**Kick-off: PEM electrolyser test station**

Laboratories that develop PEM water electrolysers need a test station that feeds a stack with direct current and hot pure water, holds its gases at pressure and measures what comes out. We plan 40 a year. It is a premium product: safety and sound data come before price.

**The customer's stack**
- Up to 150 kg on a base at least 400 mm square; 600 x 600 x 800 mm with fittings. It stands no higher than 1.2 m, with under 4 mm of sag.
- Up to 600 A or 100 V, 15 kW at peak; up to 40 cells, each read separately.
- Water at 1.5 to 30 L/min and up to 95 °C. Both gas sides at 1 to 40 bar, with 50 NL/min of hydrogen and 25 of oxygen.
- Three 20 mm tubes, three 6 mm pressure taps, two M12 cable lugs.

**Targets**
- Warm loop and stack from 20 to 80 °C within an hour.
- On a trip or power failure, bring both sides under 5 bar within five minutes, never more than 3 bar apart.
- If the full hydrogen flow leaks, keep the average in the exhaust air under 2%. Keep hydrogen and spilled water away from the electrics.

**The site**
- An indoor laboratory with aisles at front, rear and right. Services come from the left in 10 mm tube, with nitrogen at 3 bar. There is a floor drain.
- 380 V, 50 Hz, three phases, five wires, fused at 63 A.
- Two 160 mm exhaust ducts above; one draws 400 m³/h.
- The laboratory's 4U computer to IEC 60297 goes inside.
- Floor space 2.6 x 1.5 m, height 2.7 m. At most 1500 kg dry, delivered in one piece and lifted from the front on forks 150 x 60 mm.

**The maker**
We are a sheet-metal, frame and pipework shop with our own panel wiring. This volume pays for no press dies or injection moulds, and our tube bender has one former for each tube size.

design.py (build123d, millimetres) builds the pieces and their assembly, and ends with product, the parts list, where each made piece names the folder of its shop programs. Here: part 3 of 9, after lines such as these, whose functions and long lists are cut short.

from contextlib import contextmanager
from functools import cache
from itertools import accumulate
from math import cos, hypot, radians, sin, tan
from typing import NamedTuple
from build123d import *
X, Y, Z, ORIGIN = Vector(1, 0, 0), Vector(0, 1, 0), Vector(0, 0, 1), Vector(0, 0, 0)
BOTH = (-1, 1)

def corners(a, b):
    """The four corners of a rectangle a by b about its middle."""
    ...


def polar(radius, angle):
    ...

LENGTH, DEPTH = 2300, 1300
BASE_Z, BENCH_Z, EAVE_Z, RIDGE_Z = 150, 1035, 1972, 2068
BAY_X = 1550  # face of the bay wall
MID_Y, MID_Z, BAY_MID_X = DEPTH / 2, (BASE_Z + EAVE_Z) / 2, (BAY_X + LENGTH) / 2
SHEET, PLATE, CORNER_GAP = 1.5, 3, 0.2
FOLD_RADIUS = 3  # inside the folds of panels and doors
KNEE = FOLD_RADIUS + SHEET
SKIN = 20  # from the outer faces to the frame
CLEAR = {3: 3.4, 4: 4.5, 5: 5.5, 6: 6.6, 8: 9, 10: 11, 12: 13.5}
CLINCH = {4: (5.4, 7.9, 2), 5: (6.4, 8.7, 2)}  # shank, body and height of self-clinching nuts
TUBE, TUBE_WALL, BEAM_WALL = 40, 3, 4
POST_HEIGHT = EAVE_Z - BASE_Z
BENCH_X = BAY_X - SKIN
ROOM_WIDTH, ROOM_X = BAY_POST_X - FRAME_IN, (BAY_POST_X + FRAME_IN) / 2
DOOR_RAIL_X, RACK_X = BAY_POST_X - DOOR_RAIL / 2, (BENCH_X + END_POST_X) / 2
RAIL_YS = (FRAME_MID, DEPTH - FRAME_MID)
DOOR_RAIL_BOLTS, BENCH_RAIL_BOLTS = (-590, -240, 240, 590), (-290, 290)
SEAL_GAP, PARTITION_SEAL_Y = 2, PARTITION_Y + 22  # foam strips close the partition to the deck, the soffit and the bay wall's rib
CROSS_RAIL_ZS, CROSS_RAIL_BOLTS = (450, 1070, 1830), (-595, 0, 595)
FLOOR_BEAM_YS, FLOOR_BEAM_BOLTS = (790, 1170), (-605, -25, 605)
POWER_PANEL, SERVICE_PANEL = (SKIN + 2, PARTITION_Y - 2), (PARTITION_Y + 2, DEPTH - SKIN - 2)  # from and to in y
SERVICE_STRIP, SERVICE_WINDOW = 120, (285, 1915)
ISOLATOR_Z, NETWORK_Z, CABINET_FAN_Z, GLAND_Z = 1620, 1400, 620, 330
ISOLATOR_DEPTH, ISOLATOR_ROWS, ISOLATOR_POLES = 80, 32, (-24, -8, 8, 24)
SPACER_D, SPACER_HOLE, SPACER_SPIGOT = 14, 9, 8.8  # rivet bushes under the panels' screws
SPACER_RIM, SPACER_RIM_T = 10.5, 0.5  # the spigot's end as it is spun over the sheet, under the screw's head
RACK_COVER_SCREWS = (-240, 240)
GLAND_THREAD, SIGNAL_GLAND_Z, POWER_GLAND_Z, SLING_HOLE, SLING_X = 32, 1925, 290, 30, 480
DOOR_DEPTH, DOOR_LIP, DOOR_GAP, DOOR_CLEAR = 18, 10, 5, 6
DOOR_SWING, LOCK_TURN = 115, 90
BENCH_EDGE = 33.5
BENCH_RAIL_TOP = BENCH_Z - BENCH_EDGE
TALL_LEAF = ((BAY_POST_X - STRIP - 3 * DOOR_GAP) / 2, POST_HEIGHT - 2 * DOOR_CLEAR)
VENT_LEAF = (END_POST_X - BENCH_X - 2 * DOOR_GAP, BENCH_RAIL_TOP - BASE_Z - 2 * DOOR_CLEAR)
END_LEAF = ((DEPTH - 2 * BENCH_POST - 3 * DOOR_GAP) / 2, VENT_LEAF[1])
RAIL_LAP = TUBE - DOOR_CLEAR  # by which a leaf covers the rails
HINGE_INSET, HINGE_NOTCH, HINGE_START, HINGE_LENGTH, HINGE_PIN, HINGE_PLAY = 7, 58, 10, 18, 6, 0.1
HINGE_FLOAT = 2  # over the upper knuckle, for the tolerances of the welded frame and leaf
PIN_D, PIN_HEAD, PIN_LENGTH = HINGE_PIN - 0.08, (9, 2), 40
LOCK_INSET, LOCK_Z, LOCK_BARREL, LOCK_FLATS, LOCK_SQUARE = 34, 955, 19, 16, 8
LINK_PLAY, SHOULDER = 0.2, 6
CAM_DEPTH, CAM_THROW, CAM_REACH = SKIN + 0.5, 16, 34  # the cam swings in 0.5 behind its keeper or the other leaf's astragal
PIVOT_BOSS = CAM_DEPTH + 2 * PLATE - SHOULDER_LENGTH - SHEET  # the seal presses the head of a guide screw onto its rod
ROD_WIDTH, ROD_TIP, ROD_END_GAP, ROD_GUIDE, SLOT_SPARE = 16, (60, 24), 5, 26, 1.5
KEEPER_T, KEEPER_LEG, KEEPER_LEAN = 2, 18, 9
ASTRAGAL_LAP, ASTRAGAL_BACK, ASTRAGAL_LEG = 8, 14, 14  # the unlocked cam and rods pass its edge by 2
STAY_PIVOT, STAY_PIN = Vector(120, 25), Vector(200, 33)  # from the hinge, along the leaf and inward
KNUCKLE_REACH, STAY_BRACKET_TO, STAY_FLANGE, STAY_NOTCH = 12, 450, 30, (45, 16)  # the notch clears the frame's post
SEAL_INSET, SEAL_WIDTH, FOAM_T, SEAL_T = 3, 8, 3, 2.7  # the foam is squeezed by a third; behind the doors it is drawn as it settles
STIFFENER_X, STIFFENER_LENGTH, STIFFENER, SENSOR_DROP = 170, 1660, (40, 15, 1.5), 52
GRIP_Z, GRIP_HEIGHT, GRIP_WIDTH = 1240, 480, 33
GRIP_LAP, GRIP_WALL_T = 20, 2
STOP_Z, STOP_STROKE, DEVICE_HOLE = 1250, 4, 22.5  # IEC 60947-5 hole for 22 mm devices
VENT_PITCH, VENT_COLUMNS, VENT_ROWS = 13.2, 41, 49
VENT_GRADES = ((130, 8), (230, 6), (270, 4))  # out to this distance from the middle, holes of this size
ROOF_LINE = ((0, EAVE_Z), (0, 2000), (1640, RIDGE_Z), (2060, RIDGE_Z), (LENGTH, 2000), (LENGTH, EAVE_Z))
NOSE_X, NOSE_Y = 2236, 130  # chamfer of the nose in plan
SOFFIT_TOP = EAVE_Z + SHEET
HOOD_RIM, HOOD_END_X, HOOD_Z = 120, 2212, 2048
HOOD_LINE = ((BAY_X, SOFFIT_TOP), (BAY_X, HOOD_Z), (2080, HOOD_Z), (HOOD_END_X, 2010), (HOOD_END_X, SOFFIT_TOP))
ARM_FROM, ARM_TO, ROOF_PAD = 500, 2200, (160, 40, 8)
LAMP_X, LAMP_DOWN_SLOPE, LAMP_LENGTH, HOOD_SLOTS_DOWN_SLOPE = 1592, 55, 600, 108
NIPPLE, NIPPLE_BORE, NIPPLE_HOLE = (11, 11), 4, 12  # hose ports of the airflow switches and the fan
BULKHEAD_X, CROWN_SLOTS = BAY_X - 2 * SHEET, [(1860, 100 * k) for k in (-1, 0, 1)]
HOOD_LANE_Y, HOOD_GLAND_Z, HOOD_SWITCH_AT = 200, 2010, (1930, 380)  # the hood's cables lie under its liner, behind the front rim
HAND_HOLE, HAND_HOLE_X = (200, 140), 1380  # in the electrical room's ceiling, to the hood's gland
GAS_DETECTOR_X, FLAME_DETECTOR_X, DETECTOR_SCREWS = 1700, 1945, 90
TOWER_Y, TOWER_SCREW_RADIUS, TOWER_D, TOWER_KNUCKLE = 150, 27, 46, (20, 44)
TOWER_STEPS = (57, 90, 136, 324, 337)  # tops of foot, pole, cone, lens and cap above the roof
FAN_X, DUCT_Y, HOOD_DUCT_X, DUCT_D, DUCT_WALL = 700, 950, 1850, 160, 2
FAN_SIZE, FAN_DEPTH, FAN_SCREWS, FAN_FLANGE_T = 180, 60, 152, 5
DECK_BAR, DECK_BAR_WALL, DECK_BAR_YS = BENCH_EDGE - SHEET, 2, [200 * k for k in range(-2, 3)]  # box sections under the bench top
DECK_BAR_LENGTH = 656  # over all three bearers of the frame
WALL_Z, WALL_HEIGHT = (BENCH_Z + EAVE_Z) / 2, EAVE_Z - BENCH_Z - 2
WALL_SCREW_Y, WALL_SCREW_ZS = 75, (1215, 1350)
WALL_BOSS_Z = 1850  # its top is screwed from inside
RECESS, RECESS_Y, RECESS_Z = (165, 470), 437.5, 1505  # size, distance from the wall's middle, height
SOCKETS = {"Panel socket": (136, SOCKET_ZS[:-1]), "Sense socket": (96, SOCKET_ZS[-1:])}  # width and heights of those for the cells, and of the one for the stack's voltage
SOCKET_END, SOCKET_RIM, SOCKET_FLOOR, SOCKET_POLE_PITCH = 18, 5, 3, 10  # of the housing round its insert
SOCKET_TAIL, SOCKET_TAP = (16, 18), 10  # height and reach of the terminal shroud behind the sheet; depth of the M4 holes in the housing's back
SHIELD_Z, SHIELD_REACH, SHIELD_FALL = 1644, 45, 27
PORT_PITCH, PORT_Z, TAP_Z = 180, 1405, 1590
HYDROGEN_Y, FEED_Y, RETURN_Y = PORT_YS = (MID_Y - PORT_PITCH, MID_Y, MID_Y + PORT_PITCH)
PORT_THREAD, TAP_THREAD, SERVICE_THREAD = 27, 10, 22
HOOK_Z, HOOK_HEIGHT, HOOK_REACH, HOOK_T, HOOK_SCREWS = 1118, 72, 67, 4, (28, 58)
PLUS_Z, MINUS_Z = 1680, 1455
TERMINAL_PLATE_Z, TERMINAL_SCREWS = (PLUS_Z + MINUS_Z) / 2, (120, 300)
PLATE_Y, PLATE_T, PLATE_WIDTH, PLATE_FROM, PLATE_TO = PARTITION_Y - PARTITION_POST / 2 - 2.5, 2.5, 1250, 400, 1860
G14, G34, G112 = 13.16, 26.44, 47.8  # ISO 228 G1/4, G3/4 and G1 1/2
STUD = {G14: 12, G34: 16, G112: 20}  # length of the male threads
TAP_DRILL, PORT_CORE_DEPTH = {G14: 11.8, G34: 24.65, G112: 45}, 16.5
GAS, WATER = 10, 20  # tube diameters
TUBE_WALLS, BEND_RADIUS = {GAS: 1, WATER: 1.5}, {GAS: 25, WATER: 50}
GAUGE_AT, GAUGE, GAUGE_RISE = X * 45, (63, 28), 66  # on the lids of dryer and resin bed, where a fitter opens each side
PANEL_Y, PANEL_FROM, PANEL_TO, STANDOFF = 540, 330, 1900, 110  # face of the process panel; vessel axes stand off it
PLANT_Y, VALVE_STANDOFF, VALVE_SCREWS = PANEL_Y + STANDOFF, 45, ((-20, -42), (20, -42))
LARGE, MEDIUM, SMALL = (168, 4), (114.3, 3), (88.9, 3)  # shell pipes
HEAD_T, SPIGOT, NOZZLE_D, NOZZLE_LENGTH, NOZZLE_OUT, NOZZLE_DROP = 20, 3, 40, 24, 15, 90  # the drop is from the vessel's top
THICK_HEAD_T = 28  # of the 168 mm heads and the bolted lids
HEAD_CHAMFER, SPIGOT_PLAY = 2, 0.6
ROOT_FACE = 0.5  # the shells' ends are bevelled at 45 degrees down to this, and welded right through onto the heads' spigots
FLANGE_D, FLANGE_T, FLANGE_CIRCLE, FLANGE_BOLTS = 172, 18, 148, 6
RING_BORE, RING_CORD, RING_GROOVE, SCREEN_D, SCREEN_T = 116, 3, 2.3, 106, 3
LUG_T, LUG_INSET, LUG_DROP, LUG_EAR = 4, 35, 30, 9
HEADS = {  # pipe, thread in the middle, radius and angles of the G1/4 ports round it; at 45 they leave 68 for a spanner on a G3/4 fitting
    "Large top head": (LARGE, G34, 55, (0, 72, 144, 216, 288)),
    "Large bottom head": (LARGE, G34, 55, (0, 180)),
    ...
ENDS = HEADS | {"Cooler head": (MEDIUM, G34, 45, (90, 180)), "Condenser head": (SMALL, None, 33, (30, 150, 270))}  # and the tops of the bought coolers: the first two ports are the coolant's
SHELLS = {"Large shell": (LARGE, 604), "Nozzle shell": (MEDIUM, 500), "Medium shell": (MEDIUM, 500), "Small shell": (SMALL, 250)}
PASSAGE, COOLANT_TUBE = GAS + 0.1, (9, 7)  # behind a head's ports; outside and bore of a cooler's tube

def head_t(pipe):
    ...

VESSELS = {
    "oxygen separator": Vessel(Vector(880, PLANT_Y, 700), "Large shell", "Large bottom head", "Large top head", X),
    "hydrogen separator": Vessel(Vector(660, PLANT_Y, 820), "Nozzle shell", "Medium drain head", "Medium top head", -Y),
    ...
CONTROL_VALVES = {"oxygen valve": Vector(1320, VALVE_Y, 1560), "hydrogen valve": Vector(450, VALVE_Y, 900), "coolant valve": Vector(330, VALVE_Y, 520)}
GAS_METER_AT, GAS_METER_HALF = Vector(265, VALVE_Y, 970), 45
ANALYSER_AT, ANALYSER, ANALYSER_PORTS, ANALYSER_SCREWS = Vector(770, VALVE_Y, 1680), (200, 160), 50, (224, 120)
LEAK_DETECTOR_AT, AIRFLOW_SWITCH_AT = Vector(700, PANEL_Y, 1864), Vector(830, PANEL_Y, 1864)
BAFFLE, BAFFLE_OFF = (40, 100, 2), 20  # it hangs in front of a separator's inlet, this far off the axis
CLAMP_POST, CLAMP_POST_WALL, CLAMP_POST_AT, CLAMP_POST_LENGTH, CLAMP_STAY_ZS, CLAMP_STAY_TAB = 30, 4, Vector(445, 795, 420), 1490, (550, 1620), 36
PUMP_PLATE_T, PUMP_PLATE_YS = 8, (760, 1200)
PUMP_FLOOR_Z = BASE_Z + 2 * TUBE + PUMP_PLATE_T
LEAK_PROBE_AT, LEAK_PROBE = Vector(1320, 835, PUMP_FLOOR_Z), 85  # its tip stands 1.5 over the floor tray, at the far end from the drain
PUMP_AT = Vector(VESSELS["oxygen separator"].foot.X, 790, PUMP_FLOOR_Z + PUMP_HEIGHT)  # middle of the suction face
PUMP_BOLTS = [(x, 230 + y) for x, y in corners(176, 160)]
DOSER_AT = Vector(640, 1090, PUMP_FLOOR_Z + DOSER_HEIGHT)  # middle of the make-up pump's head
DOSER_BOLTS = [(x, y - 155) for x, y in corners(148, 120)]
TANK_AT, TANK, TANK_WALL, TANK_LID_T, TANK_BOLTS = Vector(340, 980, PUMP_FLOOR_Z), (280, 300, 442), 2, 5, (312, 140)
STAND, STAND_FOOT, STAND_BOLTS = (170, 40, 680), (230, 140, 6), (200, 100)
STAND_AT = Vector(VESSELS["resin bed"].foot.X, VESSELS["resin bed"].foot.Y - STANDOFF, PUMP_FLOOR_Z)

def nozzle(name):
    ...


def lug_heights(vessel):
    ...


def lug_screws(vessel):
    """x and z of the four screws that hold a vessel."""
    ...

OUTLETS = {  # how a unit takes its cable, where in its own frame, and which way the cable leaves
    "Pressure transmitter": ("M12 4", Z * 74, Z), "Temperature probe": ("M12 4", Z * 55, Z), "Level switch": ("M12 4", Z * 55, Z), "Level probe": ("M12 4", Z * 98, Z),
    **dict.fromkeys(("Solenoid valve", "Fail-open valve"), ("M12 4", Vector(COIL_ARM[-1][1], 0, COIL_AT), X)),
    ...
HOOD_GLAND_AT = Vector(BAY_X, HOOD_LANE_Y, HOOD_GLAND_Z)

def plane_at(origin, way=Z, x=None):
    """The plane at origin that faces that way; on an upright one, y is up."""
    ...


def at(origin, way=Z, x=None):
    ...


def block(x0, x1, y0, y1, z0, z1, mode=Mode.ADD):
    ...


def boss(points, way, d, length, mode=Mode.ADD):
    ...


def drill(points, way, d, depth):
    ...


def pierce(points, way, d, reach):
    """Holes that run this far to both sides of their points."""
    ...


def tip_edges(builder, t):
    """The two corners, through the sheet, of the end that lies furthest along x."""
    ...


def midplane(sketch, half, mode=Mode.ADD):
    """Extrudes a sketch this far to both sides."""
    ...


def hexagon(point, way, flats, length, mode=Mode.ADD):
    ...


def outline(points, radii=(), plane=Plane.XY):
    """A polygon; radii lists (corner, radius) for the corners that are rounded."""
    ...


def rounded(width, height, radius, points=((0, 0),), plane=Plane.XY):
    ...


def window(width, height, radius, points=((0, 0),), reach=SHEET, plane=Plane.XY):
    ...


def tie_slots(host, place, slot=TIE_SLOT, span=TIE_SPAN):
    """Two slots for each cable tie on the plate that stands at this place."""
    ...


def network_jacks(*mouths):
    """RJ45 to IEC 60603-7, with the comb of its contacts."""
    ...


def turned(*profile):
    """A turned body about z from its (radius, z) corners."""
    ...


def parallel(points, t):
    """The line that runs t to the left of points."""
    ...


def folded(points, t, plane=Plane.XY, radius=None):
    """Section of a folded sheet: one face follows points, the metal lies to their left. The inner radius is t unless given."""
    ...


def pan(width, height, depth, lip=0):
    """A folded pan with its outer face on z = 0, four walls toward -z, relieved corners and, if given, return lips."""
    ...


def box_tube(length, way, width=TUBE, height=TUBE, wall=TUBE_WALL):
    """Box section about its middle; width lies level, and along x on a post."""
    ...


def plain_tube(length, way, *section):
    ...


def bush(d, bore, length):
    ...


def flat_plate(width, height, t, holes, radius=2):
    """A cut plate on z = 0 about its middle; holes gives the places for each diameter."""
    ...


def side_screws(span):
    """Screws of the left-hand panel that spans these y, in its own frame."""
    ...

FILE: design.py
def make_power_panel():
    fan = CABINET_FAN_Z - MID_Z
    with BuildPart() as panel:
        add(pan(POWER_PANEL[1] - POWER_PANEL[0], POST_HEIGHT - 4, SKIN))
        drill(side_screws(POWER_PANEL), -Z, SPACER_HOLE, SHEET)
        drill([(0, z - MID_Z) for z in (ISOLATOR_Z, NETWORK_Z)], -Z, DEVICE_HOLE, SHEET)
        drill([(0, GLAND_Z - MID_Z)], -Z, 40.3, SHEET)  # gland hole M40
        drill([(x, fan + y) for x, y in corners(FAN_SCREWS, FAN_SCREWS)], -Z, CLEAR[5], SHEET)
        window(62, 6, 2.5, [(s * 34, fan + 11 * k) for s in BOTH for k in range(-6, 7)])
    return panel.part


def make_service_panel():
    with BuildPart() as panel:
        add(pan(SERVICE_PANEL[1] - SERVICE_PANEL[0], POST_HEIGHT - 4, SKIN))
        drill(side_screws(SERVICE_PANEL), -Z, SPACER_HOLE, SHEET)
        window(SERVICE_STRIP - 10, SERVICE_WINDOW[1] - SERVICE_WINDOW[0], 15, [(sum(SERVICE_PANEL) / 2 - PLANT_Y, sum(SERVICE_WINDOW) / 2 - MID_Z)])
    return panel.part


RACK_COVER_HOLES = [(x, s * (BENCH_RAIL_TOP - BASE_Z - TUBE) / 2) for x in RACK_COVER_SCREWS for s in BOTH]


def make_rack_cover():
    """Screwed on, since the DC bars lie behind it; the supply's warm air leaves by its slots"""
    with BuildPart() as cover:
        add(pan(*VENT_LEAF, SKIN))
        drill(RACK_COVER_HOLES, -Z, SPACER_HOLE, SHEET)
        window(120, 8, 3, [(130 * (column - 1.5), 20 * row) for column in range(4) for row in range(-12, 13)])
    return cover.part


def make_panel_spacer(rim=SPACER_RIM, rim_t=SPACER_RIM_T):
    bore, spigot, shoulder = CLEAR[6] / 2, SPACER_SPIGOT / 2, SKIN - SHEET
    with BuildPart() as spacer:
        turned((bore, 0), (SPACER_D / 2, 0), (SPACER_D / 2, shoulder), (spigot, shoulder), (spigot, SKIN), (bore, SKIN))
        turned((bore, SKIN), (rim / 2, SKIN), (rim / 2, SKIN + rim_t), (bore, SKIN + rim_t))
    return spacer.part


WALL_SCREWS = [(s * (MID_Y - WALL_SCREW_Y), z - WALL_Z) for s in BOTH for z in WALL_SCREW_ZS]
WALL_BOSSES = [(s * (MID_Y - WALL_SCREW_Y), WALL_BOSS_Z - WALL_Z) for s in BOTH]
WALL_HOOK_SCREWS = [(s * (MID_Y - WALL_SCREW_Y), HOOK_Z + z - WALL_Z) for s in BOTH for z in HOOK_SCREWS]


def make_bay_wall():
    with BuildPart() as wall:
        add(pan(DEPTH, WALL_HEIGHT, SKIN))
        window(*RECESS, 8, [(s * RECESS_Y, RECESS_Z - WALL_Z) for s in BOTH])
        drill([(y - MID_Y, PORT_Z - WALL_Z) for y in PORT_YS], -Z, PORT_THREAD + 0.5, SHEET)
        drill([(y - MID_Y, TAP_Z - WALL_Z) for y in PORT_YS], -Z, TAP_THREAD + 0.5, SHEET)
        drill(WALL_SCREWS, -Z, SPACER_HOLE, SHEET)
        drill(WALL_HOOK_SCREWS, -Z, CLINCH[5][0], SHEET)
    return wall.part


def make_wall_boss():
    return bush(SPACER_D, 6, SKIN - SHEET)  # tapped M6


def make_wall_rib():
    """Carries the partition on through the hollow of the bay wall; x = 0 is the wall's skin"""
    half, reach = WALL_HEIGHT / 2 - SHEET, SKIN - SHEET - SEAL_GAP
    points = [(-reach, -half), (0, -half), (0, half), (-reach, half)]
    with BuildPart() as rib:
        midplane(outline(points, [(p, FOLD_RADIUS) for p in points[1:3]], Plane.XZ), PLATE / 2)
    return rib.part


def socket_screws(width):
    return [Vector(s * (width - SOCKET_END) / 2, 0) for s in BOTH]


def make_socket_recess():
    with BuildPart() as recess:
        add(pan(RECESS[0] + 2 * SHEET, RECESS[1] + 2 * SHEET, SKIN))
        for width, heights in SOCKETS.values():
            middles = [Y * (z - RECESS_Z) for z in heights]
            window(width - 2 * SOCKET_END + 1, SOCKET_TAIL[0] + 1, 2, middles)
            drill(spots(middles, socket_screws(width)), -Z, CLEAR[4], SHEET)
    return recess.part


def make_terminal_recess():
    with BuildPart() as recess:
        add(pan(RECESS[0] + 2 * SHEET, RECESS[1] + 2 * SHEET, SKIN))
        drill([(0, z - RECESS_Z) for z in (PLUS_Z, MINUS_Z)], -Z, 70, SHEET)
        drill([(x, y + TERMINAL_PLATE_Z - RECESS_Z) for x, y in corners(*TERMINAL_SCREWS)], -Z, CLEAR[5], SHEET)
    return recess.part


def make_drip_shield():
    with BuildPart() as shield:
        midplane(folded([(0, 16), (0, 0), (SHIELD_REACH, -SHIELD_FALL)], SHEET, Plane.XZ), RECESS[0] / 2 - KNEE)
        fillet(tip_edges(shield, SHEET), 8)
    return shield.part


def make_cable_hook():
    with BuildPart() as hook:
        midplane(folded([(0, HOOK_HEIGHT), (0, 0), (HOOK_REACH - 16, 0), (HOOK_REACH, 19)], HOOK_T, Plane.XZ, 5), 20)
        fillet(tip_edges(hook, HOOK_T), 6)
        drill([(0, 0, z) for z in HOOK_SCREWS], X, CLEAR[5], HOOK_T)
    return hook.part


def make_bench_top():
    """One plain, closed sheet, so that no spill reaches the rack; the stack stands on insulating feet of its own."""
    with BuildPart() as bench:
        add(pan(LENGTH - BENCH_X, DEPTH, BENCH_EDGE))
    return bench.part


def make_bench_boss():
    return bush(18, 8, BENCH_EDGE - SHEET)  # tapped M8


def make_deck_bar():
    return plain_tube(DECK_BAR_LENGTH, X, DECK_BAR, DECK_BAR, 2)


# Roof: its sheets have their origin at the left end of the eaves, on the middle line

ROOF_AT = Pos(0, MID_Y, EAVE_Z)
ROOF_SECTION = Plane(-Z * EAVE_Z, x_dir=X, z_dir=-Y)
NOSE_TIP = (LENGTH - KNEE, MID_Y - NOSE_Y * (1 - KNEE / (LENGTH - NOSE_X)))  # where the chamfer meets the last fold
NOSE_FALL = Vector(LENGTH - ROOF_LINE[3][0], 0, ROOF_LINE[4][1] - RIDGE_Z).normalized()
NOSE_SLOPE = Plane((LENGTH, 0, ROOF_LINE[4][1] - EAVE_Z), x_dir=NOSE_FALL, z_dir=NOSE_FALL.cross(Y))
HOOD_KNEE, HOOD_TOE = (Vector(x, 0, z - EAVE_Z) for x, z in HOOD_LINE[2:4])
HOOD_SLOPE = (HOOD_TOE - HOOD_KNEE).normalized()
HOOD_UNITS = (  # piece, its place under the liner, distance between its two screws
    ("Hood lamp", at((LAMP_X, 0, HOOD_Z - EAVE_Z), -Z, Y), LAMP_LENGTH + 20),
    ("Hood lamp", at(HOOD_KNEE + HOOD_SLOPE * LAMP_DOWN_SLOPE, Y.cross(HOOD_SLOPE), Y), LAMP_LENGTH + 20),
    ("Hydrogen detector", at((GAS_DETECTOR_X, 0, HOOD_Z - EAVE_Z), -Z, Y), DETECTOR_SCREWS),
    ("Flame detector", at((FLAME_DETECTOR_X, 0, HOOD_Z - EAVE_Z), -Z, Y), DETECTOR_SCREWS),
    ("Airflow switch", at(Vector(*HOOD_SWITCH_AT, HOOD_Z) - ROOF_AT.position, -Z, X), DETECTOR_SCREWS),  # it proves the plenum's suction
)
TOWER_AT, TOWER_SLEEVE = Vector(BAY_MID_X, TOWER_Y - MID_Y), (22, 12, RIDGE_Z - SHEET - HOOD_Z + 3)
TOWER_SCREWS = [polar(TOWER_SCREW_RADIUS, angle) for angle in (90, 210, 330)]
ROOF_BOLTS = [(DOOR_RAIL_X + x, y - MID_Y) for y in RAIL_YS for x in DOOR_RAIL_BOLTS]


def roof_plan(inset=0):
    half = parallel([(0, 0), (0, -MID_Y), (NOSE_X, -MID_Y), (LENGTH, NOSE_Y - MID_Y), (LENGTH, 0)], inset)[1:-1]
    return half + [Vector(p.X, -p.Y) for p in reversed(half)]


def make_roof_skin():
    with BuildPart() as skin:
        midplane(folded(ROOF_LINE[::-1], SHEET, ROOF_SECTION, FOLD_RADIUS), MID_Y)
        for s in BOTH:  # the chamfers are cut square to the sheet
            nose = [(NOSE_X, MID_Y), NOSE_TIP, (LENGTH + SKIN, NOSE_TIP[1]), (LENGTH + SKIN, MID_Y)]
            midplane(outline([((x - LENGTH) / NOSE_SLOPE.x_dir.X, s * y) for x, y in nose], plane=NOSE_SLOPE), RIDGE_Z - EAVE_Z, mode=Mode.SUBTRACT)
        drill([(FAN_X, DUCT_Y - MID_Y)], Z, DUCT_D + 0.1, RIDGE_Z - EAVE_Z)
        drill([(HOOD_DUCT_X, DUCT_Y - MID_Y)], Z, DUCT_D - 2 * DUCT_WALL, RIDGE_Z - EAVE_Z)
        drill([TOWER_AT], Z, TOWER_SLEEVE[1] + 3, RIDGE_Z - EAVE_Z)  # the sleeve is welded round this hole
        drill([TOWER_AT + p for p in TOWER_SCREWS], Z, CLINCH[4][0], RIDGE_Z - EAVE_Z)
    return skin.part


def make_front_fascia():
    with BuildPart() as fascia:
        extrude(folded([(SHEET, -MID_Y), (NOSE_X, -MID_Y), (NOSE_TIP[0], -NOSE_TIP[1])], SHEET, radius=FOLD_RADIUS), RIDGE_Z - EAVE_Z, dir=Z)
        under = parallel(ROOF_LINE[::-1], SHEET)
        midplane(outline(under, [(p, FOLD_RADIUS) for p in under[1:-1]], ROOF_SECTION), DEPTH, mode=Mode.INTERSECT)
        # along the chamfer the upper edge is square to the sheet
        outer = fascia.faces().filter_by(GeomType.PLANE).sort_by_distance((LENGTH, -MID_Y, 10))[0]
        edge = max(outer.edges(), key=lambda side: side.center().Z)
        extrude(Face.extrude(edge, Z), SHEET, dir=-outer.normal_at(), mode=Mode.SUBTRACT)
    return fascia.part


def make_rear_fascia():
    with BuildPart() as fascia:
        mirror(make_front_fascia(), Plane.XZ)
    return fascia.part


def make_soffit():
    fan = Vector(FAN_X, DUCT_Y - MID_Y)
    plan = roof_plan(SHEET + 0.1)
    with BuildPart() as soffit:
        extrude(outline(plan, [(p, 2) for p in plan]), SHEET, dir=Z)
        window(HOOD_END_X - BAY_X, DEPTH - 2 * HOOD_RIM, 2, [((BAY_X + HOOD_END_X) / 2, 0)])
        drill(ROOF_BOLTS, Z, CLEAR[8], SHEET)
        window(*HAND_HOLE, 30, [(HAND_HOLE_X, HOOD_LANE_Y - MID_Y)])
        drill([fan], Z, DUCT_D - 2 * DUCT_WALL, SHEET)
        drill([fan + Vector(p) for p in corners(FAN_SCREWS, FAN_SCREWS)], Z, CLEAR[5], SHEET)
    return soffit.part


def make_hood_arm():
    with BuildPart() as arm:
        box_tube(ARM_TO - ARM_FROM, X, wall=BEAM_WALL)
        drill([(DOOR_RAIL_X + x - (ARM_FROM + ARM_TO) / 2, 0, -TUBE / 2) for x in DOOR_RAIL_BOLTS[1:]], Z, CLEAR[8], BEAM_WALL)
    return arm.part


def make_roof_pad():
    return flat_plate(*ROOF_PAD, {8: [ORIGIN]}, 5)


def grommet(hole, t):
    r = hole / 2
    with BuildPart() as ring:
        turned((r - 3.5, -3), (r + 3, -3), (r + 3, 0), (r, 0), (r, t), (r + 1, t), (r - 1, t + 4), (r - 3.5, t + 4))
    return ring.part


def make_hood_bulkhead():
    """Its origin is on the soffit; the roof skin is welded to its upper edge from above"""
    (x0, z0), (x1, z1) = ROOF_LINE[1:3]
    height = z0 + (z1 - z0) * (BULKHEAD_X - x0) / (x1 - x0) - SHEET - SOFFIT_TOP
    with BuildPart() as wall:
        block(SHEET - MID_Y, MID_Y - SHEET, 0, height, 0, SHEET)
        window(TUBE + 0.1, 2 * TUBE + 0.1, 1.5 * BEAM_WALL, [(y - MID_Y, 0) for y in RAIL_YS])
        drill([(HOOD_LANE_Y - MID_Y, HOOD_GLAND_Z - SOFFIT_TOP)], Z, GLAND_THREAD + 0.3, SHEET)
    return wall.part


def make_arm_cap():
    return flat_plate(TUBE - BEAM_WALL, TUBE - BEAM_WALL, PLATE, {}, BEAM_WALL)


def make_tower_sleeve():
    return bush(*TOWER_SLEEVE)  # takes the tower's cable through the plenum; tapped M12 x 1.5 for its gland


def make_hood_liner():
    with BuildPart() as liner:
        midplane(folded(HOOD_LINE, SHEET, ROOF_SECTION, FOLD_RADIUS), MID_Y - HOOD_RIM)
        for _, place, spread in HOOD_UNITS:
            face = Plane(place)
            pierce([face.origin + face.x_dir * (s * spread / 2) for s in BOTH], face.z_dir, CLINCH[4][0], 2 * SHEET)
        crown = Plane.XY.offset(HOOD_Z - EAVE_Z)
        drill([HOOD_UNITS[-1][1].position], Z, NIPPLE_HOLE, SHEET)
        drill([HOOD_GLAND_AT - ROOF_AT.position], -X, GLAND_THREAD + 0.3, SHEET)
        drill([crown.origin + TOWER_AT], Z, TOWER_SLEEVE[0] + 0.1, SHEET)
        window(30, 80, 5, CROWN_SLOTS, plane=crown)  # no gas stays under the crown
        slots = plane_at(HOOD_KNEE + HOOD_SLOPE * HOOD_SLOTS_DOWN_SLOPE, Y.cross(HOOD_SLOPE), Y)
        window(80, 30, 5, [(100 * k, 0) for k in range(-3, 4)], 2 * SHEET, slots)
    return liner.part


def make_hood_cheek():
    with BuildPart() as cheek:
        midplane(outline(parallel(HOOD_LINE, SHEET), plane=ROOF_SECTION), SHEET / 2)
    return cheek.part


def make_fan_flange():
    return flat_plate(FAN_SIZE, FAN_SIZE, FAN_FLANGE_T, {DUCT_D - 2 * DUCT_WALL: [ORIGIN], 5: corners(FAN_SCREWS, FAN_SCREWS)}, 8)


def make_fan_collar():
    return bush(DUCT_D, DUCT_D - 2 * DUCT_WALL, 110)


def make_hood_collar():
    return bush(DUCT_D, DUCT_D - 2 * DUCT_WALL, 50)


def eared(piece, spread, width=24):
    """The mounting strip of a unit that two M4 screws hold, and its M8 socket."""
    extrude(rounded(spread + 16, width, 4), 2)
    drill([(s * spread / 2, 0) for s in BOTH], Z, CLEAR[4], 2)
    outlet(piece, 8, 10)


def make_hood_lamp():
    with BuildPart() as lamp:
        block(-LAMP_LENGTH / 2, LAMP_LENGTH / 2, -20, 20, 0, 16)
        fillet(lamp.edges().filter_by(Axis.X).group_by(Axis.Z)[-1], 8)
        eared("Hood lamp", LAMP_LENGTH + 20)
    return lamp.part


def make_hydrogen_detector():
    with BuildPart() as detector:
        turned((0, 0), (33, 0), (33, 16), (14, 22), (14, 32), (0, 32))
        eared("Hydrogen detector", DETECTOR_SCREWS)
    return detector.part


def make_flame_detector():
    with BuildPart() as detector:
        extrude(rounded(60, 34, 5), 24)
        drill([Z * 24], -Z, 16, 2)
        eared("Flame detector", DETECTOR_SCREWS)
    return detector.part


def make_tower_foot():
    foot, pole = TOWER_STEPS[:2]
    with BuildPart() as stand:
        turned((6, 0), (35, 0), (35, 4), (19, 4), (18, foot), (11, foot), (11, pole), (6, pole))
        boss([(-12, 0, TOWER_KNUCKLE[1])], -X, TOWER_KNUCKLE[0], 9)  # the boss of the screw that clamps the pole
        hexagon(Vector(-21, 0, TOWER_KNUCKLE[1]), -X, 8, 2)
        drill(TOWER_SCREWS, Z, CLEAR[4], 4)
    return stand.part


def make_tower_cone():
    pole, cone = TOWER_STEPS[1:3]
    with BuildPart() as body:
        turned((0, pole), (13, pole), (TOWER_D / 2, cone - 8), (TOWER_D / 2, cone), (0, cone))
    return body.part


def make_tower_lens():
    cone, lens = TOWER_STEPS[2:4]
    with BuildPart() as body:
        boss([Z * cone], Z, TOWER_D, lens - cone)
    return body.part


def make_tower_cap():
    lens, cap = TOWER_STEPS[3:]
    with BuildPart() as body:
        boss([Z * lens], Z, TOWER_D, cap - lens)
        fillet(body.edges().sort_by(Axis.Z)[-1], 11)
    return body.part


def fan_housing(size, depth, throat, spread, screw, guards):
    """guards: the levels of its finger guards."""
    reach = throat / 2 + 1
    with BuildPart() as housing:
        extrude(rounded(size, size, size / 15), depth)
        drill([ORIGIN], Z, throat, depth)
        for z in (0, depth - 3):  # struts on both faces
            block(-reach, reach, -4, 4, z, z + 3)
            block(-4, 4, -reach, reach, z, z + 3)
        for z in guards:
            for radius in range(10, throat // 2 - 3, 10):
                turned((radius, z), (radius + 2, z), (radius + 2, z + 2), (radius, z + 2))
        boss([ORIGIN], Z, size / 3, 8)
        boss([ORIGIN], Z, 12, depth)
        boss([Z * (depth - 8)], Z, 18, 8)
        drill(corners(spread, spread), Z, CLEAR[screw], depth)
    return housing.part

def fan_impeller(size, depth, throat):
    root, tip = size / 6 - 7, throat / 2 - 5
    with BuildPart() as impeller:
        boss([Z * 8.1], Z, size / 3, depth - 16.2)
        with Locations(Z * (depth / 2)), PolarLocations((root + tip) / 2, 5):
            Box(tip - root, 0.75 * depth, 2, rotation=(40, 0, 0))
        drill([ORIGIN], Z, 12.1, depth)
    return impeller.part


def make_fan_housing():
    """It blows toward -z. The tap in its inlet ring shows suction only while air flows."""
    _, tap, way = OUTLETS["fan tap"]
    with BuildPart() as housing:
        add(fan_housing(FAN_SIZE, FAN_DEPTH, DUCT_D - 2 * DUCT_WALL, FAN_SCREWS, 5, (0, FAN_DEPTH - 2)))
        boss([tap], -way, *NIPPLE)
        drill([tap], -way, NIPPLE_BORE, FAN_SIZE / 7)
    return housing.part


def make_fan_impeller():
    return fan_impeller(FAN_SIZE, FAN_DEPTH, DUCT_D - 2 * DUCT_WALL)


# Doors: origin in the middle of the outer face, y up, z outward; hand is -1 if hinged on the left, 1 on the right

GRIP_LINE = [(x, s * (GRIP_HEIGHT / 2 - x)) for s, x in ((-1, KNEE), (-1, GRIP_WIDTH), (1, GRIP_WIDTH), (1, KNEE))]
GRIP_AT = Vector(-TALL_LEAF[0] / 2, GRIP_Z - MID_Z)


def lock_point(size, hand):
    return Vector(-hand * (size[0] / 2 - LOCK_INSET), LOCK_Z - MID_Z if size == TALL_LEAF else 0)


def leaf(size, hand, lock=False):
    width, height = size
    add(pan(width, height, DOOR_DEPTH, DOOR_LIP))
    for s in BOTH:  # the flange and its lip stop short of the hinges
        block(hand * (width / 2 - KNEE), hand * width / 2, s * (height / 2 - HINGE_NOTCH), s * height / 2, -DOOR_DEPTH, 0, Mode.SUBTRACT)
        block(hand * (width / 2 - DOOR_LIP), hand * width / 2, s * (height / 2 - HINGE_NOTCH), s * height / 2, -DOOR_DEPTH, SHEET - DOOR_DEPTH, Mode.SUBTRACT)
    if lock:
        with BuildSketch(Plane(lock_point(size, hand))) as hole:
            Circle(LOCK_BARREL / 2 + 0.1)
            Rectangle(LOCK_FLATS + 0.2, 2 * LOCK_BARREL, mode=Mode.INTERSECT)
        extrude(hole.sketch, -SHEET, mode=Mode.SUBTRACT)


def grip_outline(plane=Plane.XY):
    return outline([(0, GRIP_LINE[0][1]), *GRIP_LINE, (0, GRIP_LINE[-1][1])], [(p, 2 * GRIP_WALL_T) for p in GRIP_LINE[1:3]], plane)


def grip_notch():
    extrude(grip_outline(Plane(GRIP_AT)), DOOR_DEPTH, dir=-Z, mode=Mode.SUBTRACT)


def air_slots():
    window(70, 6, 2.5, [(x, 16 * k - 780) for x in (-80, 0, 80) for k in range(16)])  # air inlet of the wet room


def make_front_left_door():
    with BuildPart() as door:
        leaf(TALL_LEAF, -1)
        drill([(0, STOP_Z - MID_Z)], -Z, DEVICE_HOLE, SHEET)
    return door.part


def make_front_right_door():
    with BuildPart() as door:
        leaf(TALL_LEAF, 1, lock=True)
        grip_notch()
    return door.part


def make_rear_left_door():
    with BuildPart() as door:
        leaf(TALL_LEAF, -1)
        air_slots()
    return door.part


def make_rear_right_door():
    with BuildPart() as door:
        leaf(TALL_LEAF, 1, lock=True)
        grip_notch()
        air_slots()
    return door.part


def make_end_left_door():
    with BuildPart() as door:
        leaf(END_LEAF, -1)
    return door.part


def make_end_right_door():
    with BuildPart() as door:
        leaf(END_LEAF, 1, lock=True)
    return door.part


def vent_holes():
    """x, y and diameter of the staggered holes, which grow toward the middle of the door."""
    holes = []
    for row in range(VENT_ROWS):
        count = VENT_COLUMNS - row % 2
        for column in range(count):
            x = (column - (count - 1) / 2) * VENT_PITCH
            holes.append((x, (row - (VENT_ROWS - 1) / 2) * VENT_PITCH, next(d for reach, d in VENT_GRADES if abs(x) < reach)))
    return holes


def make_perforated_door():
    half_w, half_h = VENT_COLUMNS * VENT_PITCH / 2, VENT_ROWS * VENT_PITCH / 2
    field = Face(Wire.make_rect(2 * half_w, 2 * half_h), [Wire.make_circle(d / 2, Plane((x, y, 0))) for x, y, d in vent_holes()])
    with BuildPart() as door:
        leaf(VENT_LEAF, -1, lock=True)
        block(-half_w, half_w, -half_h, half_h, -SHEET, 0, Mode.SUBTRACT)
        extrude(field, SHEET, dir=-Z)
    return door.part


def make_grip_wall():
    with BuildPart() as wall:
        extrude(folded(GRIP_LINE, GRIP_WALL_T), DOOR_DEPTH - PLATE, dir=-Z)
    return wall.part


def make_grip_floor():
    """Its ends run on along the door's lip, to which they are welded."""
    reach = GRIP_HEIGHT / 2 + GRIP_LAP
    with BuildPart() as floor:
        extrude(grip_outline(), PLATE, dir=Z)
        block(DOOR_LIP, GRIP_WIDTH + KNEE, -reach, reach, 0, PLATE)
    return floor.part


def make_door_stiffener():
    return plain_tube(STIFFENER_LENGTH, Y, *STIFFENER)


def astragal(size):
    """The angle on a left leaf's lip behind the gap, which the right leaf holds shut; its origin is on the leaf's edge."""
    with BuildPart() as angle:
        line = [(DOOR_GAP + ASTRAGAL_LAP, 0), (-ASTRAGAL_BACK, 0), (-ASTRAGAL_BACK, -ASTRAGAL_LEG)]
        midplane(folded(line, KEEPER_T, Plane.XZ), size[1] / 2 - RAIL_LAP - DOOR_GAP)
    return angle.part


def make_tall_astragal():
    return astragal(TALL_LEAF)


def make_end_astragal():
    return astragal(END_LEAF)


def door_seal(size):
    width, height = 2 * size[0] + DOOR_GAP - 2 * SEAL_INSET, size[1] - 2 * SEAL_INSET
    with BuildPart() as seal:
        with BuildSketch():
            Rectangle(width, height)
            Rectangle(width - 2 * SEAL_WIDTH, height - 2 * SEAL_WIDTH, mode=Mode.SUBTRACT)
            with Locations(*corners(2 * (size[0] - HINGE_INSET - 2) + DOOR_GAP, size[1] - 2 * HINGE_START - HINGE_LENGTH)):  # round the hinge lugs
                Rectangle(6.4, HINGE_LENGTH + 2 * HINGE_FLOAT + 0.4, mode=Mode.SUBTRACT)
        extrude(amount=SEAL_T)
    return seal.part


def make_tall_door_seal():
    return door_seal(TALL_LEAF)


def make_end_door_seal():
    return door_seal(END_LEAF)


def make_hinge_lug():
    """The frame's half of a hinge: x along the leaf, y toward the frame."""
    with BuildPart() as lug:
        Cylinder(5, HINGE_LENGTH)
        block(-1, 5, 0, SKIN - HINGE_INSET, -HINGE_LENGTH / 2, HINGE_LENGTH / 2)
        fillet(lug.edges().filter_by(Axis.Z).sort_by_distance((-1, 5, 0))[0], 4.5)
        Hole(HINGE_PIN / 2)
    return lug.part


def make_hinge_knuckle():
    half = HINGE_INSET - SHEET
    with BuildPart() as knuckle:
        Cylinder(half, HINGE_LENGTH)
        block(0, KNUCKLE_REACH, -half, half, -HINGE_LENGTH / 2, HINGE_LENGTH / 2)
        Hole(HINGE_PIN / 2)
    return knuckle.part


def make_hinge_pin():
    """Its knurled neck is driven into the knuckle, and its plain end turns in the lug."""
    with BuildPart() as pin:
        boss([ORIGIN], Z, *PIN_HEAD)
        boss([ORIGIN], -Z, HINGE_PIN, HINGE_LENGTH - 2)
        boss([ORIGIN], -Z, PIN_D, PIN_LENGTH)
        chamfer(pin.edges().sort_by(Axis.Z)[0], 0.5)
    return pin.part


def make_lock_housing():
    with BuildPart() as housing:
        boss([ORIGIN], -Z, LOCK_BARREL, DOOR_DEPTH)
        block(-LOCK_FLATS / 2, LOCK_FLATS / 2, -LOCK_BARREL, LOCK_BARREL, -DOOR_DEPTH, 0, Mode.INTERSECT)
        turned((0, 0), (14, 0), (14, 2), (11.5, 5), (0, 5))
        Hole(6.05)
        drill([Z * 5], -Z, 16.2, 3)
    return housing.part


def make_lock_insert():
    half = LOCK_SQUARE / 2
    with BuildPart() as insert:
        turned((0, 5), (8, 5), (8, 2.05), (6, 2.05), (6, -CAM_DEPTH), (0, -CAM_DEPTH))
        block(-half, half, -half, half, LINK_PLAY - CAM_DEPTH - PLATE, -CAM_DEPTH)
        block(-0.8, 0.8, -4.5, 4.5, -6, 5, Mode.SUBTRACT)  # keyway
        drill([-Z * (CAM_DEPTH + PLATE)], Z, 6, 12)
    return insert.part


def make_rod_cam():
    with BuildPart() as plate:
        with BuildSketch():
            Circle(11)
            with Locations((-CAM_REACH / 2, 0)):
                RectangleRounded(CAM_REACH, 18, 6)
            SlotCenterToCenter(2 * CAM_THROW, 16, rotation=90)
            Rectangle(LOCK_SQUARE + 0.1, LOCK_SQUARE + 0.1, mode=Mode.SUBTRACT)
        extrude(amount=-PLATE)
        drill([(0, s * CAM_THROW) for s in BOTH], -Z, 5, PLATE)
    return plate.part


def rod_reach(size, up):
    """From the lock's axis to the tip of its upper (1) or lower (-1) rod."""
    return size[1] / 2 - RAIL_LAP - ROD_END_GAP - up * lock_point(size, 1).Y


def slotted_link(length, slot_from, slot_to, width, tip=None):
    """A flat link along x with its pivot at the origin; tip is the length and width of a wider end."""
    bore = SHOULDER + LINK_PLAY
    with BuildPart() as link:
        with BuildSketch():
            with Locations(((length - width / 2) / 2, 0)):
                RectangleRounded(length + width / 2, width, 6)
            if tip:
                with Locations((length - tip[0] / 2, 0)):
                    RectangleRounded(*tip, 6)
            Circle(bore / 2, mode=Mode.SUBTRACT)
            with Locations(((slot_from + slot_to) / 2, 0)):
                SlotCenterToCenter(slot_to - slot_from, bore, mode=Mode.SUBTRACT)
        extrude(amount=PLATE)
    return link.part


def lock_rod(size, up):
    reach = rod_reach(size, up)
    guide = reach - ROD_GUIDE
    return slotted_link(reach - CAM_THROW, guide - CAM_THROW - SLOT_SPARE, guide + SLOT_SPARE, ROD_WIDTH, ROD_TIP)


def make_upper_lock_rod():
    return lock_rod(TALL_LEAF, 1)


def make_lower_lock_rod():
    return lock_rod(TALL_LEAF, -1)


def make_short_lock_rod():
    return lock_rod(END_LEAF, 1)


def make_door_stay():
    """The end of its slot stops the leaf at the full swing."""
    shut, wide = (STAY_PIN - STAY_PIVOT).length, (STAY_PIN - STAY_PIVOT.rotate(Axis.Z, -DOOR_SWING)).length
    return slotted_link(wide + 12, shut - 2, wide, 18)


def make_left_stay_bracket():
    """An angle from the upper knuckle along the leaf, which spreads the pull of the stay; its origin is on the stay's pivot."""
    skin = SHEET - HINGE_INSET - STAY_PIVOT.Y
    start, notch, end = (along - STAY_PIVOT.X for along in (KNUCKLE_REACH, STAY_NOTCH[0], STAY_BRACKET_TO))
    with BuildPart() as bracket:
        extrude(folded([(10, 0), (skin, 0), (skin, -25)], PLATE, Plane.XZ.offset(-start)), end - start, dir=Y)
        for width, a, b in ((STAY_NOTCH[1], start, notch), (STAY_FLANGE, notch, -15), (STAY_FLANGE, 15, end)):
            block(skin + width, 10, a, b, -PLATE, PLATE, Mode.SUBTRACT)
        drill([ORIGIN], -Z, 5, PLATE)
    return bracket.part


def make_right_stay_bracket():
    with BuildPart() as bracket:
        add(make_left_stay_bracket())
        mirror(about=Plane.XZ, mode=Mode.REPLACE)
    return bracket.part


def make_pivot_boss():
    return bush(14, 5, PIVOT_BOSS)  # tapped M5


def keeper(angle):
    """Stands on the frame along z, its foot pointing inward along x; a leg that leans outward is a ramp that draws the leaf onto its seal."""
    lean = tan(radians(angle))
    with BuildPart() as bracket:
        midplane(folded([(lean * (ROD_END_GAP - KEEPER_LEG), KEEPER_LEG), (lean * ROD_END_GAP, 0), (28, 0)], KEEPER_T, Plane.XZ), 20)
    return bracket.part


def make_keeper():
    return keeper(KEEPER_LEAN)


def make_cam_keeper():
    return keeper(0)


def make_sensor_bracket():
    with BuildPart() as bracket:
        midplane(folded([(0, SENSOR_DROP + 16), (0, 0), (25, 0)], PLATE, Plane.XZ), 18)
        drill([Z * SENSOR_DROP], X, 18, PLATE)  # tapped M18 x 1
    return bracket.part


def make_door_sensor():
    with BuildPart() as sensor:
        boss([ORIGIN], -Z, 18, 13)
        hexagon(ORIGIN, Z, 24, 4)
        boss([ORIGIN], Z, 17, 35)
        boss([ORIGIN], Z, 12, 47)
    return sensor.part


def make_stop_collar():
    with BuildPart() as collar:
        turned((6, -20), (11, -20), (11, 0), (30, 0), (30, 24), (27, 24), (26, 4), (14, 4), (14, 16), (6, 16))
        block(-31, 31, -11, 11, 17, 24, Mode.SUBTRACT)  # finger gaps in the guard
    return collar.part


def make_stop_button():
    with BuildPart() as button:
        turned((0, -12), (5.95, -12), (5.95, 16 + STOP_STROKE), (17, 16 + STOP_STROKE), (20, 24), (20, 36), (0, 36))
        fillet(button.edges().filter_by(GeomType.CIRCLE).sort_by(Axis.Z)[-1], 5)
    return button.part


def make_stop_contact_block():
    with BuildPart() as contacts:
        boss([ORIGIN], -Z, 30, 8)
        block(-15, 15, -22, 22, -50, -8)
        drill([ORIGIN], -Z, 22, 20)
    return contacts.part


def make_isolator_plate():
    with BuildPart() as plate:
        extrude(rounded(66, 66, 6), 8)
        boss([ORIGIN], -Z, 22, 20)
        Hole(5)
    return plate.part


def make_isolator_handle():
    with BuildPart() as handle:
        turned((0, -18), (4.95, -18), (4.95, 8.05), (26, 8.05), (26, 14), (0, 14))
        extrude(rounded(62, 14, 5, plane=Plane.XY.offset(14)), 20)
        pierce([(20, 0, 25)], Y, 8, 7)  # for a padlock
    return handle.part


def make_isolator_body():
    with BuildPart() as body:
        block(-35, 35, -42, 42, -ISOLATOR_DEPTH, 0)
        drill([ORIGIN], -Z, 22, 20)
        drill([(x, s * ISOLATOR_ROWS, -ISOLATOR_DEPTH) for x in ISOLATOR_POLES for s in BOTH], Z, 8, 6)
    return body.part


def cable_gland(d, flats, bore):
    with BuildPart() as gland:
        boss([ORIGIN], -Z, d, 12)
        hexagon(ORIGIN, Z, flats, 6)
        boss([ORIGIN], Z, d, d + 2)
        hexagon(Z * 11, Z, flats, d / 2)
        Hole(bore / 2)
    return gland.part


def make_mains_gland():
    return cable_gland(40, 46, 26)


def make_cable_gland():
    return cable_gland(GLAND_THREAD, 36, 16.2)


def make_six_hole_gland():
    return cable_gland(GLAND_THREAD, 36, 12)


def make_tower_gland():
    with BuildPart() as gland:
        boss([ORIGIN], -Z, TOWER_SLEEVE[1], 8)
        hexagon(ORIGIN, Z, 15, 4)
        boss([ORIGIN], Z, TOWER_SLEEVE[1], 18)
        hexagon(Z * 8, Z, 15, 8)
        Hole(2.1)
    return gland.part


def make_reducing_gland():
    return cable_gland(GLAND_THREAD, 36, 10.5)


def make_network_socket():
    with BuildPart() as socket:
        turned((0, -32), (11, -32), (11, 0), (15, 0), (15, 4), (13, 6), (0, 6))
        network_jacks(at(Z * 6), at(-Z * 32, -Z))
    return socket.part


# Vessels


def tap_ports(points, way, thread, bore=0, depth=0):
    """ISO 228 ports, entered along way, and the passage behind them."""
    drill(points, way, thread, STUD[thread] + 2)
    if bore:
        drill(points, way, bore, depth)


def shell(name, with_nozzle=False):
    (d, wall), length = SHELLS[name]
    with BuildPart() as pipe:
        boss([ORIGIN], Z, d, length)
        chamfer(pipe.edges().filter_by(GeomType.CIRCLE), wall - ROOT_FACE)
        drill([ORIGIN], Z, d - 2 * wall, length)
        if with_nozzle:
            drill([Z * (length + head_t((d, wall)) - NOZZLE_DROP)], Y, NOZZLE_D, d)
    return pipe.part


def make_large_shell():
    return shell("Large shell", with_nozzle=True)


def make_nozzle_shell():
    return shell("Nozzle shell", with_nozzle=True)


def make_medium_shell():
    return shell("Medium shell")


def make_small_shell():
    return shell("Small shell")


def head(name):
    """A flat head whose spigot centres it in the shell; z = 0 is the seam."""
    (d, wall), middle, radius, angles = HEADS[name]
    t = head_t((d, wall))
    with BuildPart() as disc:
        boss([ORIGIN], Z, d, t)
        chamfer(disc.edges().sort_by(Axis.Z)[-1], HEAD_CHAMFER)
        boss([ORIGIN], -Z, d - 2 * wall - SPIGOT_PLAY, SPIGOT)
        if middle:
            drill([Z * t], -Z, middle, t + SPIGOT)
        if angles:
            ports = [polar(radius, angle) + Z * t for angle in angles]
            tap_ports(ports, -Z, G14, PASSAGE, t + SPIGOT)
            drill(ports, -Z, TAP_DRILL[G14], PORT_CORE_DEPTH)
    return disc.part


def make_large_top_head():
    return head("Large top head")


def make_large_bottom_head():
    return head("Large bottom head")


def make_medium_top_head():
    return head("Medium top head")


def make_medium_bottom_head():
    return head("Medium bottom head")


def make_medium_drain_head():
    return head("Medium drain head")


def make_heater_head():
    return head("Heater head")


def make_small_top_head():
    return head("Small top head")


def make_oxygen_pot_head():
    return head("Oxygen pot head")


def make_small_bottom_head():
    return head("Small bottom head")


def make_nozzle():
    return bush(NOZZLE_D - 0.1, G34, NOZZLE_LENGTH)


FLANGE_HOLES = [polar(FLANGE_CIRCLE / 2, 30 + 360 / FLANGE_BOLTS * k) for k in range(FLANGE_BOLTS)]
FLANGE_SPIGOT, FLANGE_BORE, SCREEN_SEAT = MEDIUM[0] - 2 * MEDIUM[1] - SPIGOT_PLAY, SCREEN_D - 6, SCREEN_D + 0.4
RING_WALLS = (RING_BORE - 1.6, RING_BORE + 2 * RING_CORD + 0.4)  # diameters of the O-ring's groove


def make_cartridge_flange():
    spigot, bore, screen, ring_in, ring_out = (d / 2 for d in (FLANGE_SPIGOT, FLANGE_BORE, SCREEN_SEAT, *RING_WALLS))
    floor = FLANGE_T - RING_GROOVE
    with BuildPart() as flange:
        turned((bore, -SPIGOT), (spigot, -SPIGOT), (spigot, 0), (FLANGE_D / 2, 0), (FLANGE_D / 2, FLANGE_T), (ring_out, FLANGE_T), (ring_out, floor), (ring_in, floor),
               (ring_in, FLANGE_T), (screen, FLANGE_T), (screen, FLANGE_T - SCREEN_T), (bore, FLANGE_T - SCREEN_T))
        drill(FLANGE_HOLES, Z, 10, FLANGE_T)
    return flange.part


def make_cartridge_lid():
    with BuildPart() as lid:
        boss([ORIGIN], Z, FLANGE_D, THICK_HEAD_T)
        chamfer(lid.edges().sort_by(Axis.Z)[-1], HEAD_CHAMFER)
        drill([ORIGIN, GAUGE_AT], Z, G14, THICK_HEAD_T)
        drill(FLANGE_HOLES, Z, CLEAR[10], THICK_HEAD_T)
    return lid.part


def make_bed_screen():
    with BuildPart() as screen:
        boss([ORIGIN], Z, SCREEN_D, SCREEN_T)
    return screen.part


def make_lid_ring():
    with BuildPart() as ring:
        Torus((RING_BORE + RING_CORD) / 2, RING_CORD / 2)
    return ring.part


def vessel_lug(pipe):
    """A folded saddle; its origin is on the vessel's axis, in its top face."""
    d = pipe[0]
    with BuildPart() as lug:
        midplane(folded([(-d / 4, 0), (-STANDOFF, 0), (-STANDOFF, -LUG_DROP - 12)], LUG_T, Plane.YZ, 5), d / 2 + 2 * LUG_EAR)
        drill([ORIGIN], -Z, d, LUG_T)
        drill([(s * (d / 2 + LUG_EAR), -STANDOFF, -LUG_DROP) for s in BOTH], Y, CLEAR[6], LUG_T)
    return lug.part


def make_large_lug():
    return vessel_lug(LARGE)


def make_medium_lug():
    return vessel_lug(MEDIUM)


def make_small_lug():
    return vessel_lug(SMALL)


def swept_tube(path, d):
    with BuildPart() as tube:
        with BuildSketch(plane_at(path @ 0, path % 0)):
            Circle(d / 2)
            Circle(d / 2 - TUBE_WALLS[d], mode=Mode.SUBTRACT)
        sweep(path=path)
    return tube.part


def cooler_ports(vessel):
    """Face, way inward and thread of each port of a bought cooler, from the middle of its bottom face."""
    ports = []
    for end, face, inward in ((vessel.top, Z * vessel.height, -Z), (vessel.bottom, ORIGIN, Z)):
        _, middle, radius, angles = ENDS[end]
        ports += [(face + polar(radius, angle), inward, G14) for angle in angles] + [(face, inward, middle)] * bool(middle)
    return ports


def cooler(vessel):
    """A bought coil-in-shell cooler on two saddles: the process in the shell, the coolant in the tube."""
    (d, wall), length = SHELLS[vessel.shell]
    ports, (tube, bore) = cooler_ports(vessel), COOLANT_TUBE
    turns = [face - Z * length for face, _, _ in ports[:2]]
    across = turns[1] - turns[0]
    with BuildPart() as unit:
        boss([ORIGIN], Z, d, vessel.height)
        chamfer(unit.edges().filter_by(GeomType.CIRCLE), HEAD_CHAMFER)
        with Locations(*(Z * (z - vessel.foot.Z) for z in lug_heights(vessel))):
            add(vessel_lug((d, wall)))
        drill([Z * HEAD_T], Z, d - 2 * wall, length)
        for size, mode in ((tube, Mode.ADD), (bore, Mode.SUBTRACT)):
            boss(turns, Z, size, length - HEAD_T / 2, mode)
            with Locations(at(turns[0] + across / 2, Z, across)):
                Box(across.length + size + 1, size + 1, size + 1, mode=mode)
        for face, inward, size in ports:
            tap_ports([face], inward, size, bore if size == G14 else WATER, HEAD_T)
    return unit.part


def make_loop_cooler():
    return cooler(VESSELS["cooler"])


def make_sample_cooler():
    return cooler(VESSELS["resin cooler"])


def make_process_panel():
    """Upright, with its origin on its face at x = 0, z = 0 of the station."""
    with BuildPart() as panel:
        block(ROOM_X - PLATE_WIDTH / 2, ROOM_X + PLATE_WIDTH / 2, -PLATE, 0, PANEL_FROM, PANEL_TO)
        holes = {
            CLEAR[8]: CROSS_RAIL_SCREWS,
            SLING_HOLE: [(ROOM_X + s * SLING_X, PANEL_TO - SLING_HOLE) for s in BOTH],
            6: PANEL_SCREWS + CLAMP_STAY_SCREWS,
            4: [(p.X + s * DETECTOR_SCREWS / 2, p.Z) for p in (LEAK_DETECTOR_AT, AIRFLOW_SWITCH_AT) for s in BOTH],
            NIPPLE_HOLE: [(AIRFLOW_SWITCH_AT.X, AIRFLOW_SWITCH_AT.Z)],
            60: [(nozzle("hydrogen separator").face.X, nozzle("hydrogen separator").face.Z)],
        }
        for d, points in holes.items():
            drill([(x, 0, z) for x, z in points], -Y, d, PLATE)
        tie_slots("Process panel", Pos(Y * PANEL_Y))
    return panel.part


CROSS_RAIL_SCREWS = [(ROOM_X + x, z) for x in CROSS_RAIL_BOLTS for z in CROSS_RAIL_ZS]
PANEL_SCREWS = [
    *(screw for vessel in VESSELS.values() if vessel.foot.Y == PLANT_Y for screw in lug_screws(vessel)),
    *((p.X + x, p.Z + z) for p in (*CONTROL_VALVES.values(), GAS_METER_AT) for x, z in VALVE_SCREWS),
    *((ANALYSER_AT.X + x, ANALYSER_AT.Z + z) for x, z in corners(*ANALYSER_SCREWS)),
]
CLAMP_STAY_SCREWS = [(CLAMP_POST_AT.X, z + CLAMP_STAY_TAB - 12) for z in CLAMP_STAY_ZS]
PUMP_PLATE_AT = Vector(ROOM_X, sum(PUMP_PLATE_YS) / 2, PUMP_FLOOR_Z - PUMP_PLATE_T)
PUMP_PLATE_SCREWS = [(x, y - PUMP_PLATE_AT.Y) for x in FLOOR_BEAM_BOLTS for y in FLOOR_BEAM_YS]


def make_pump_plate():
    units = ((PUMP_AT, PUMP_BOLTS), (DOSER_AT, DOSER_BOLTS), (TANK_AT, corners(*TANK_BOLTS)), (STAND_AT, corners(*STAND_BOLTS)))
    tapped = [(p.X + x - PUMP_PLATE_AT.X, p.Y + y - PUMP_PLATE_AT.Y) for p, bolts in units for x, y in bolts]
    with BuildPart() as plate:
        add(flat_plate(PLATE_WIDTH, PUMP_PLATE_YS[1] - PUMP_PLATE_YS[0], PUMP_PLATE_T, {CLEAR[8]: PUMP_PLATE_SCREWS, 8: tapped}, 8))
        drill([LEAK_PROBE_AT - PUMP_PLATE_AT], -Z, G14, PUMP_PLATE_T)
        tie_slots("Pump plate", Pos(PUMP_PLATE_AT), (10, 10), 18)
    return plate.part


def make_inlet_baffle():
    return flat_plate(*BAFFLE, {})
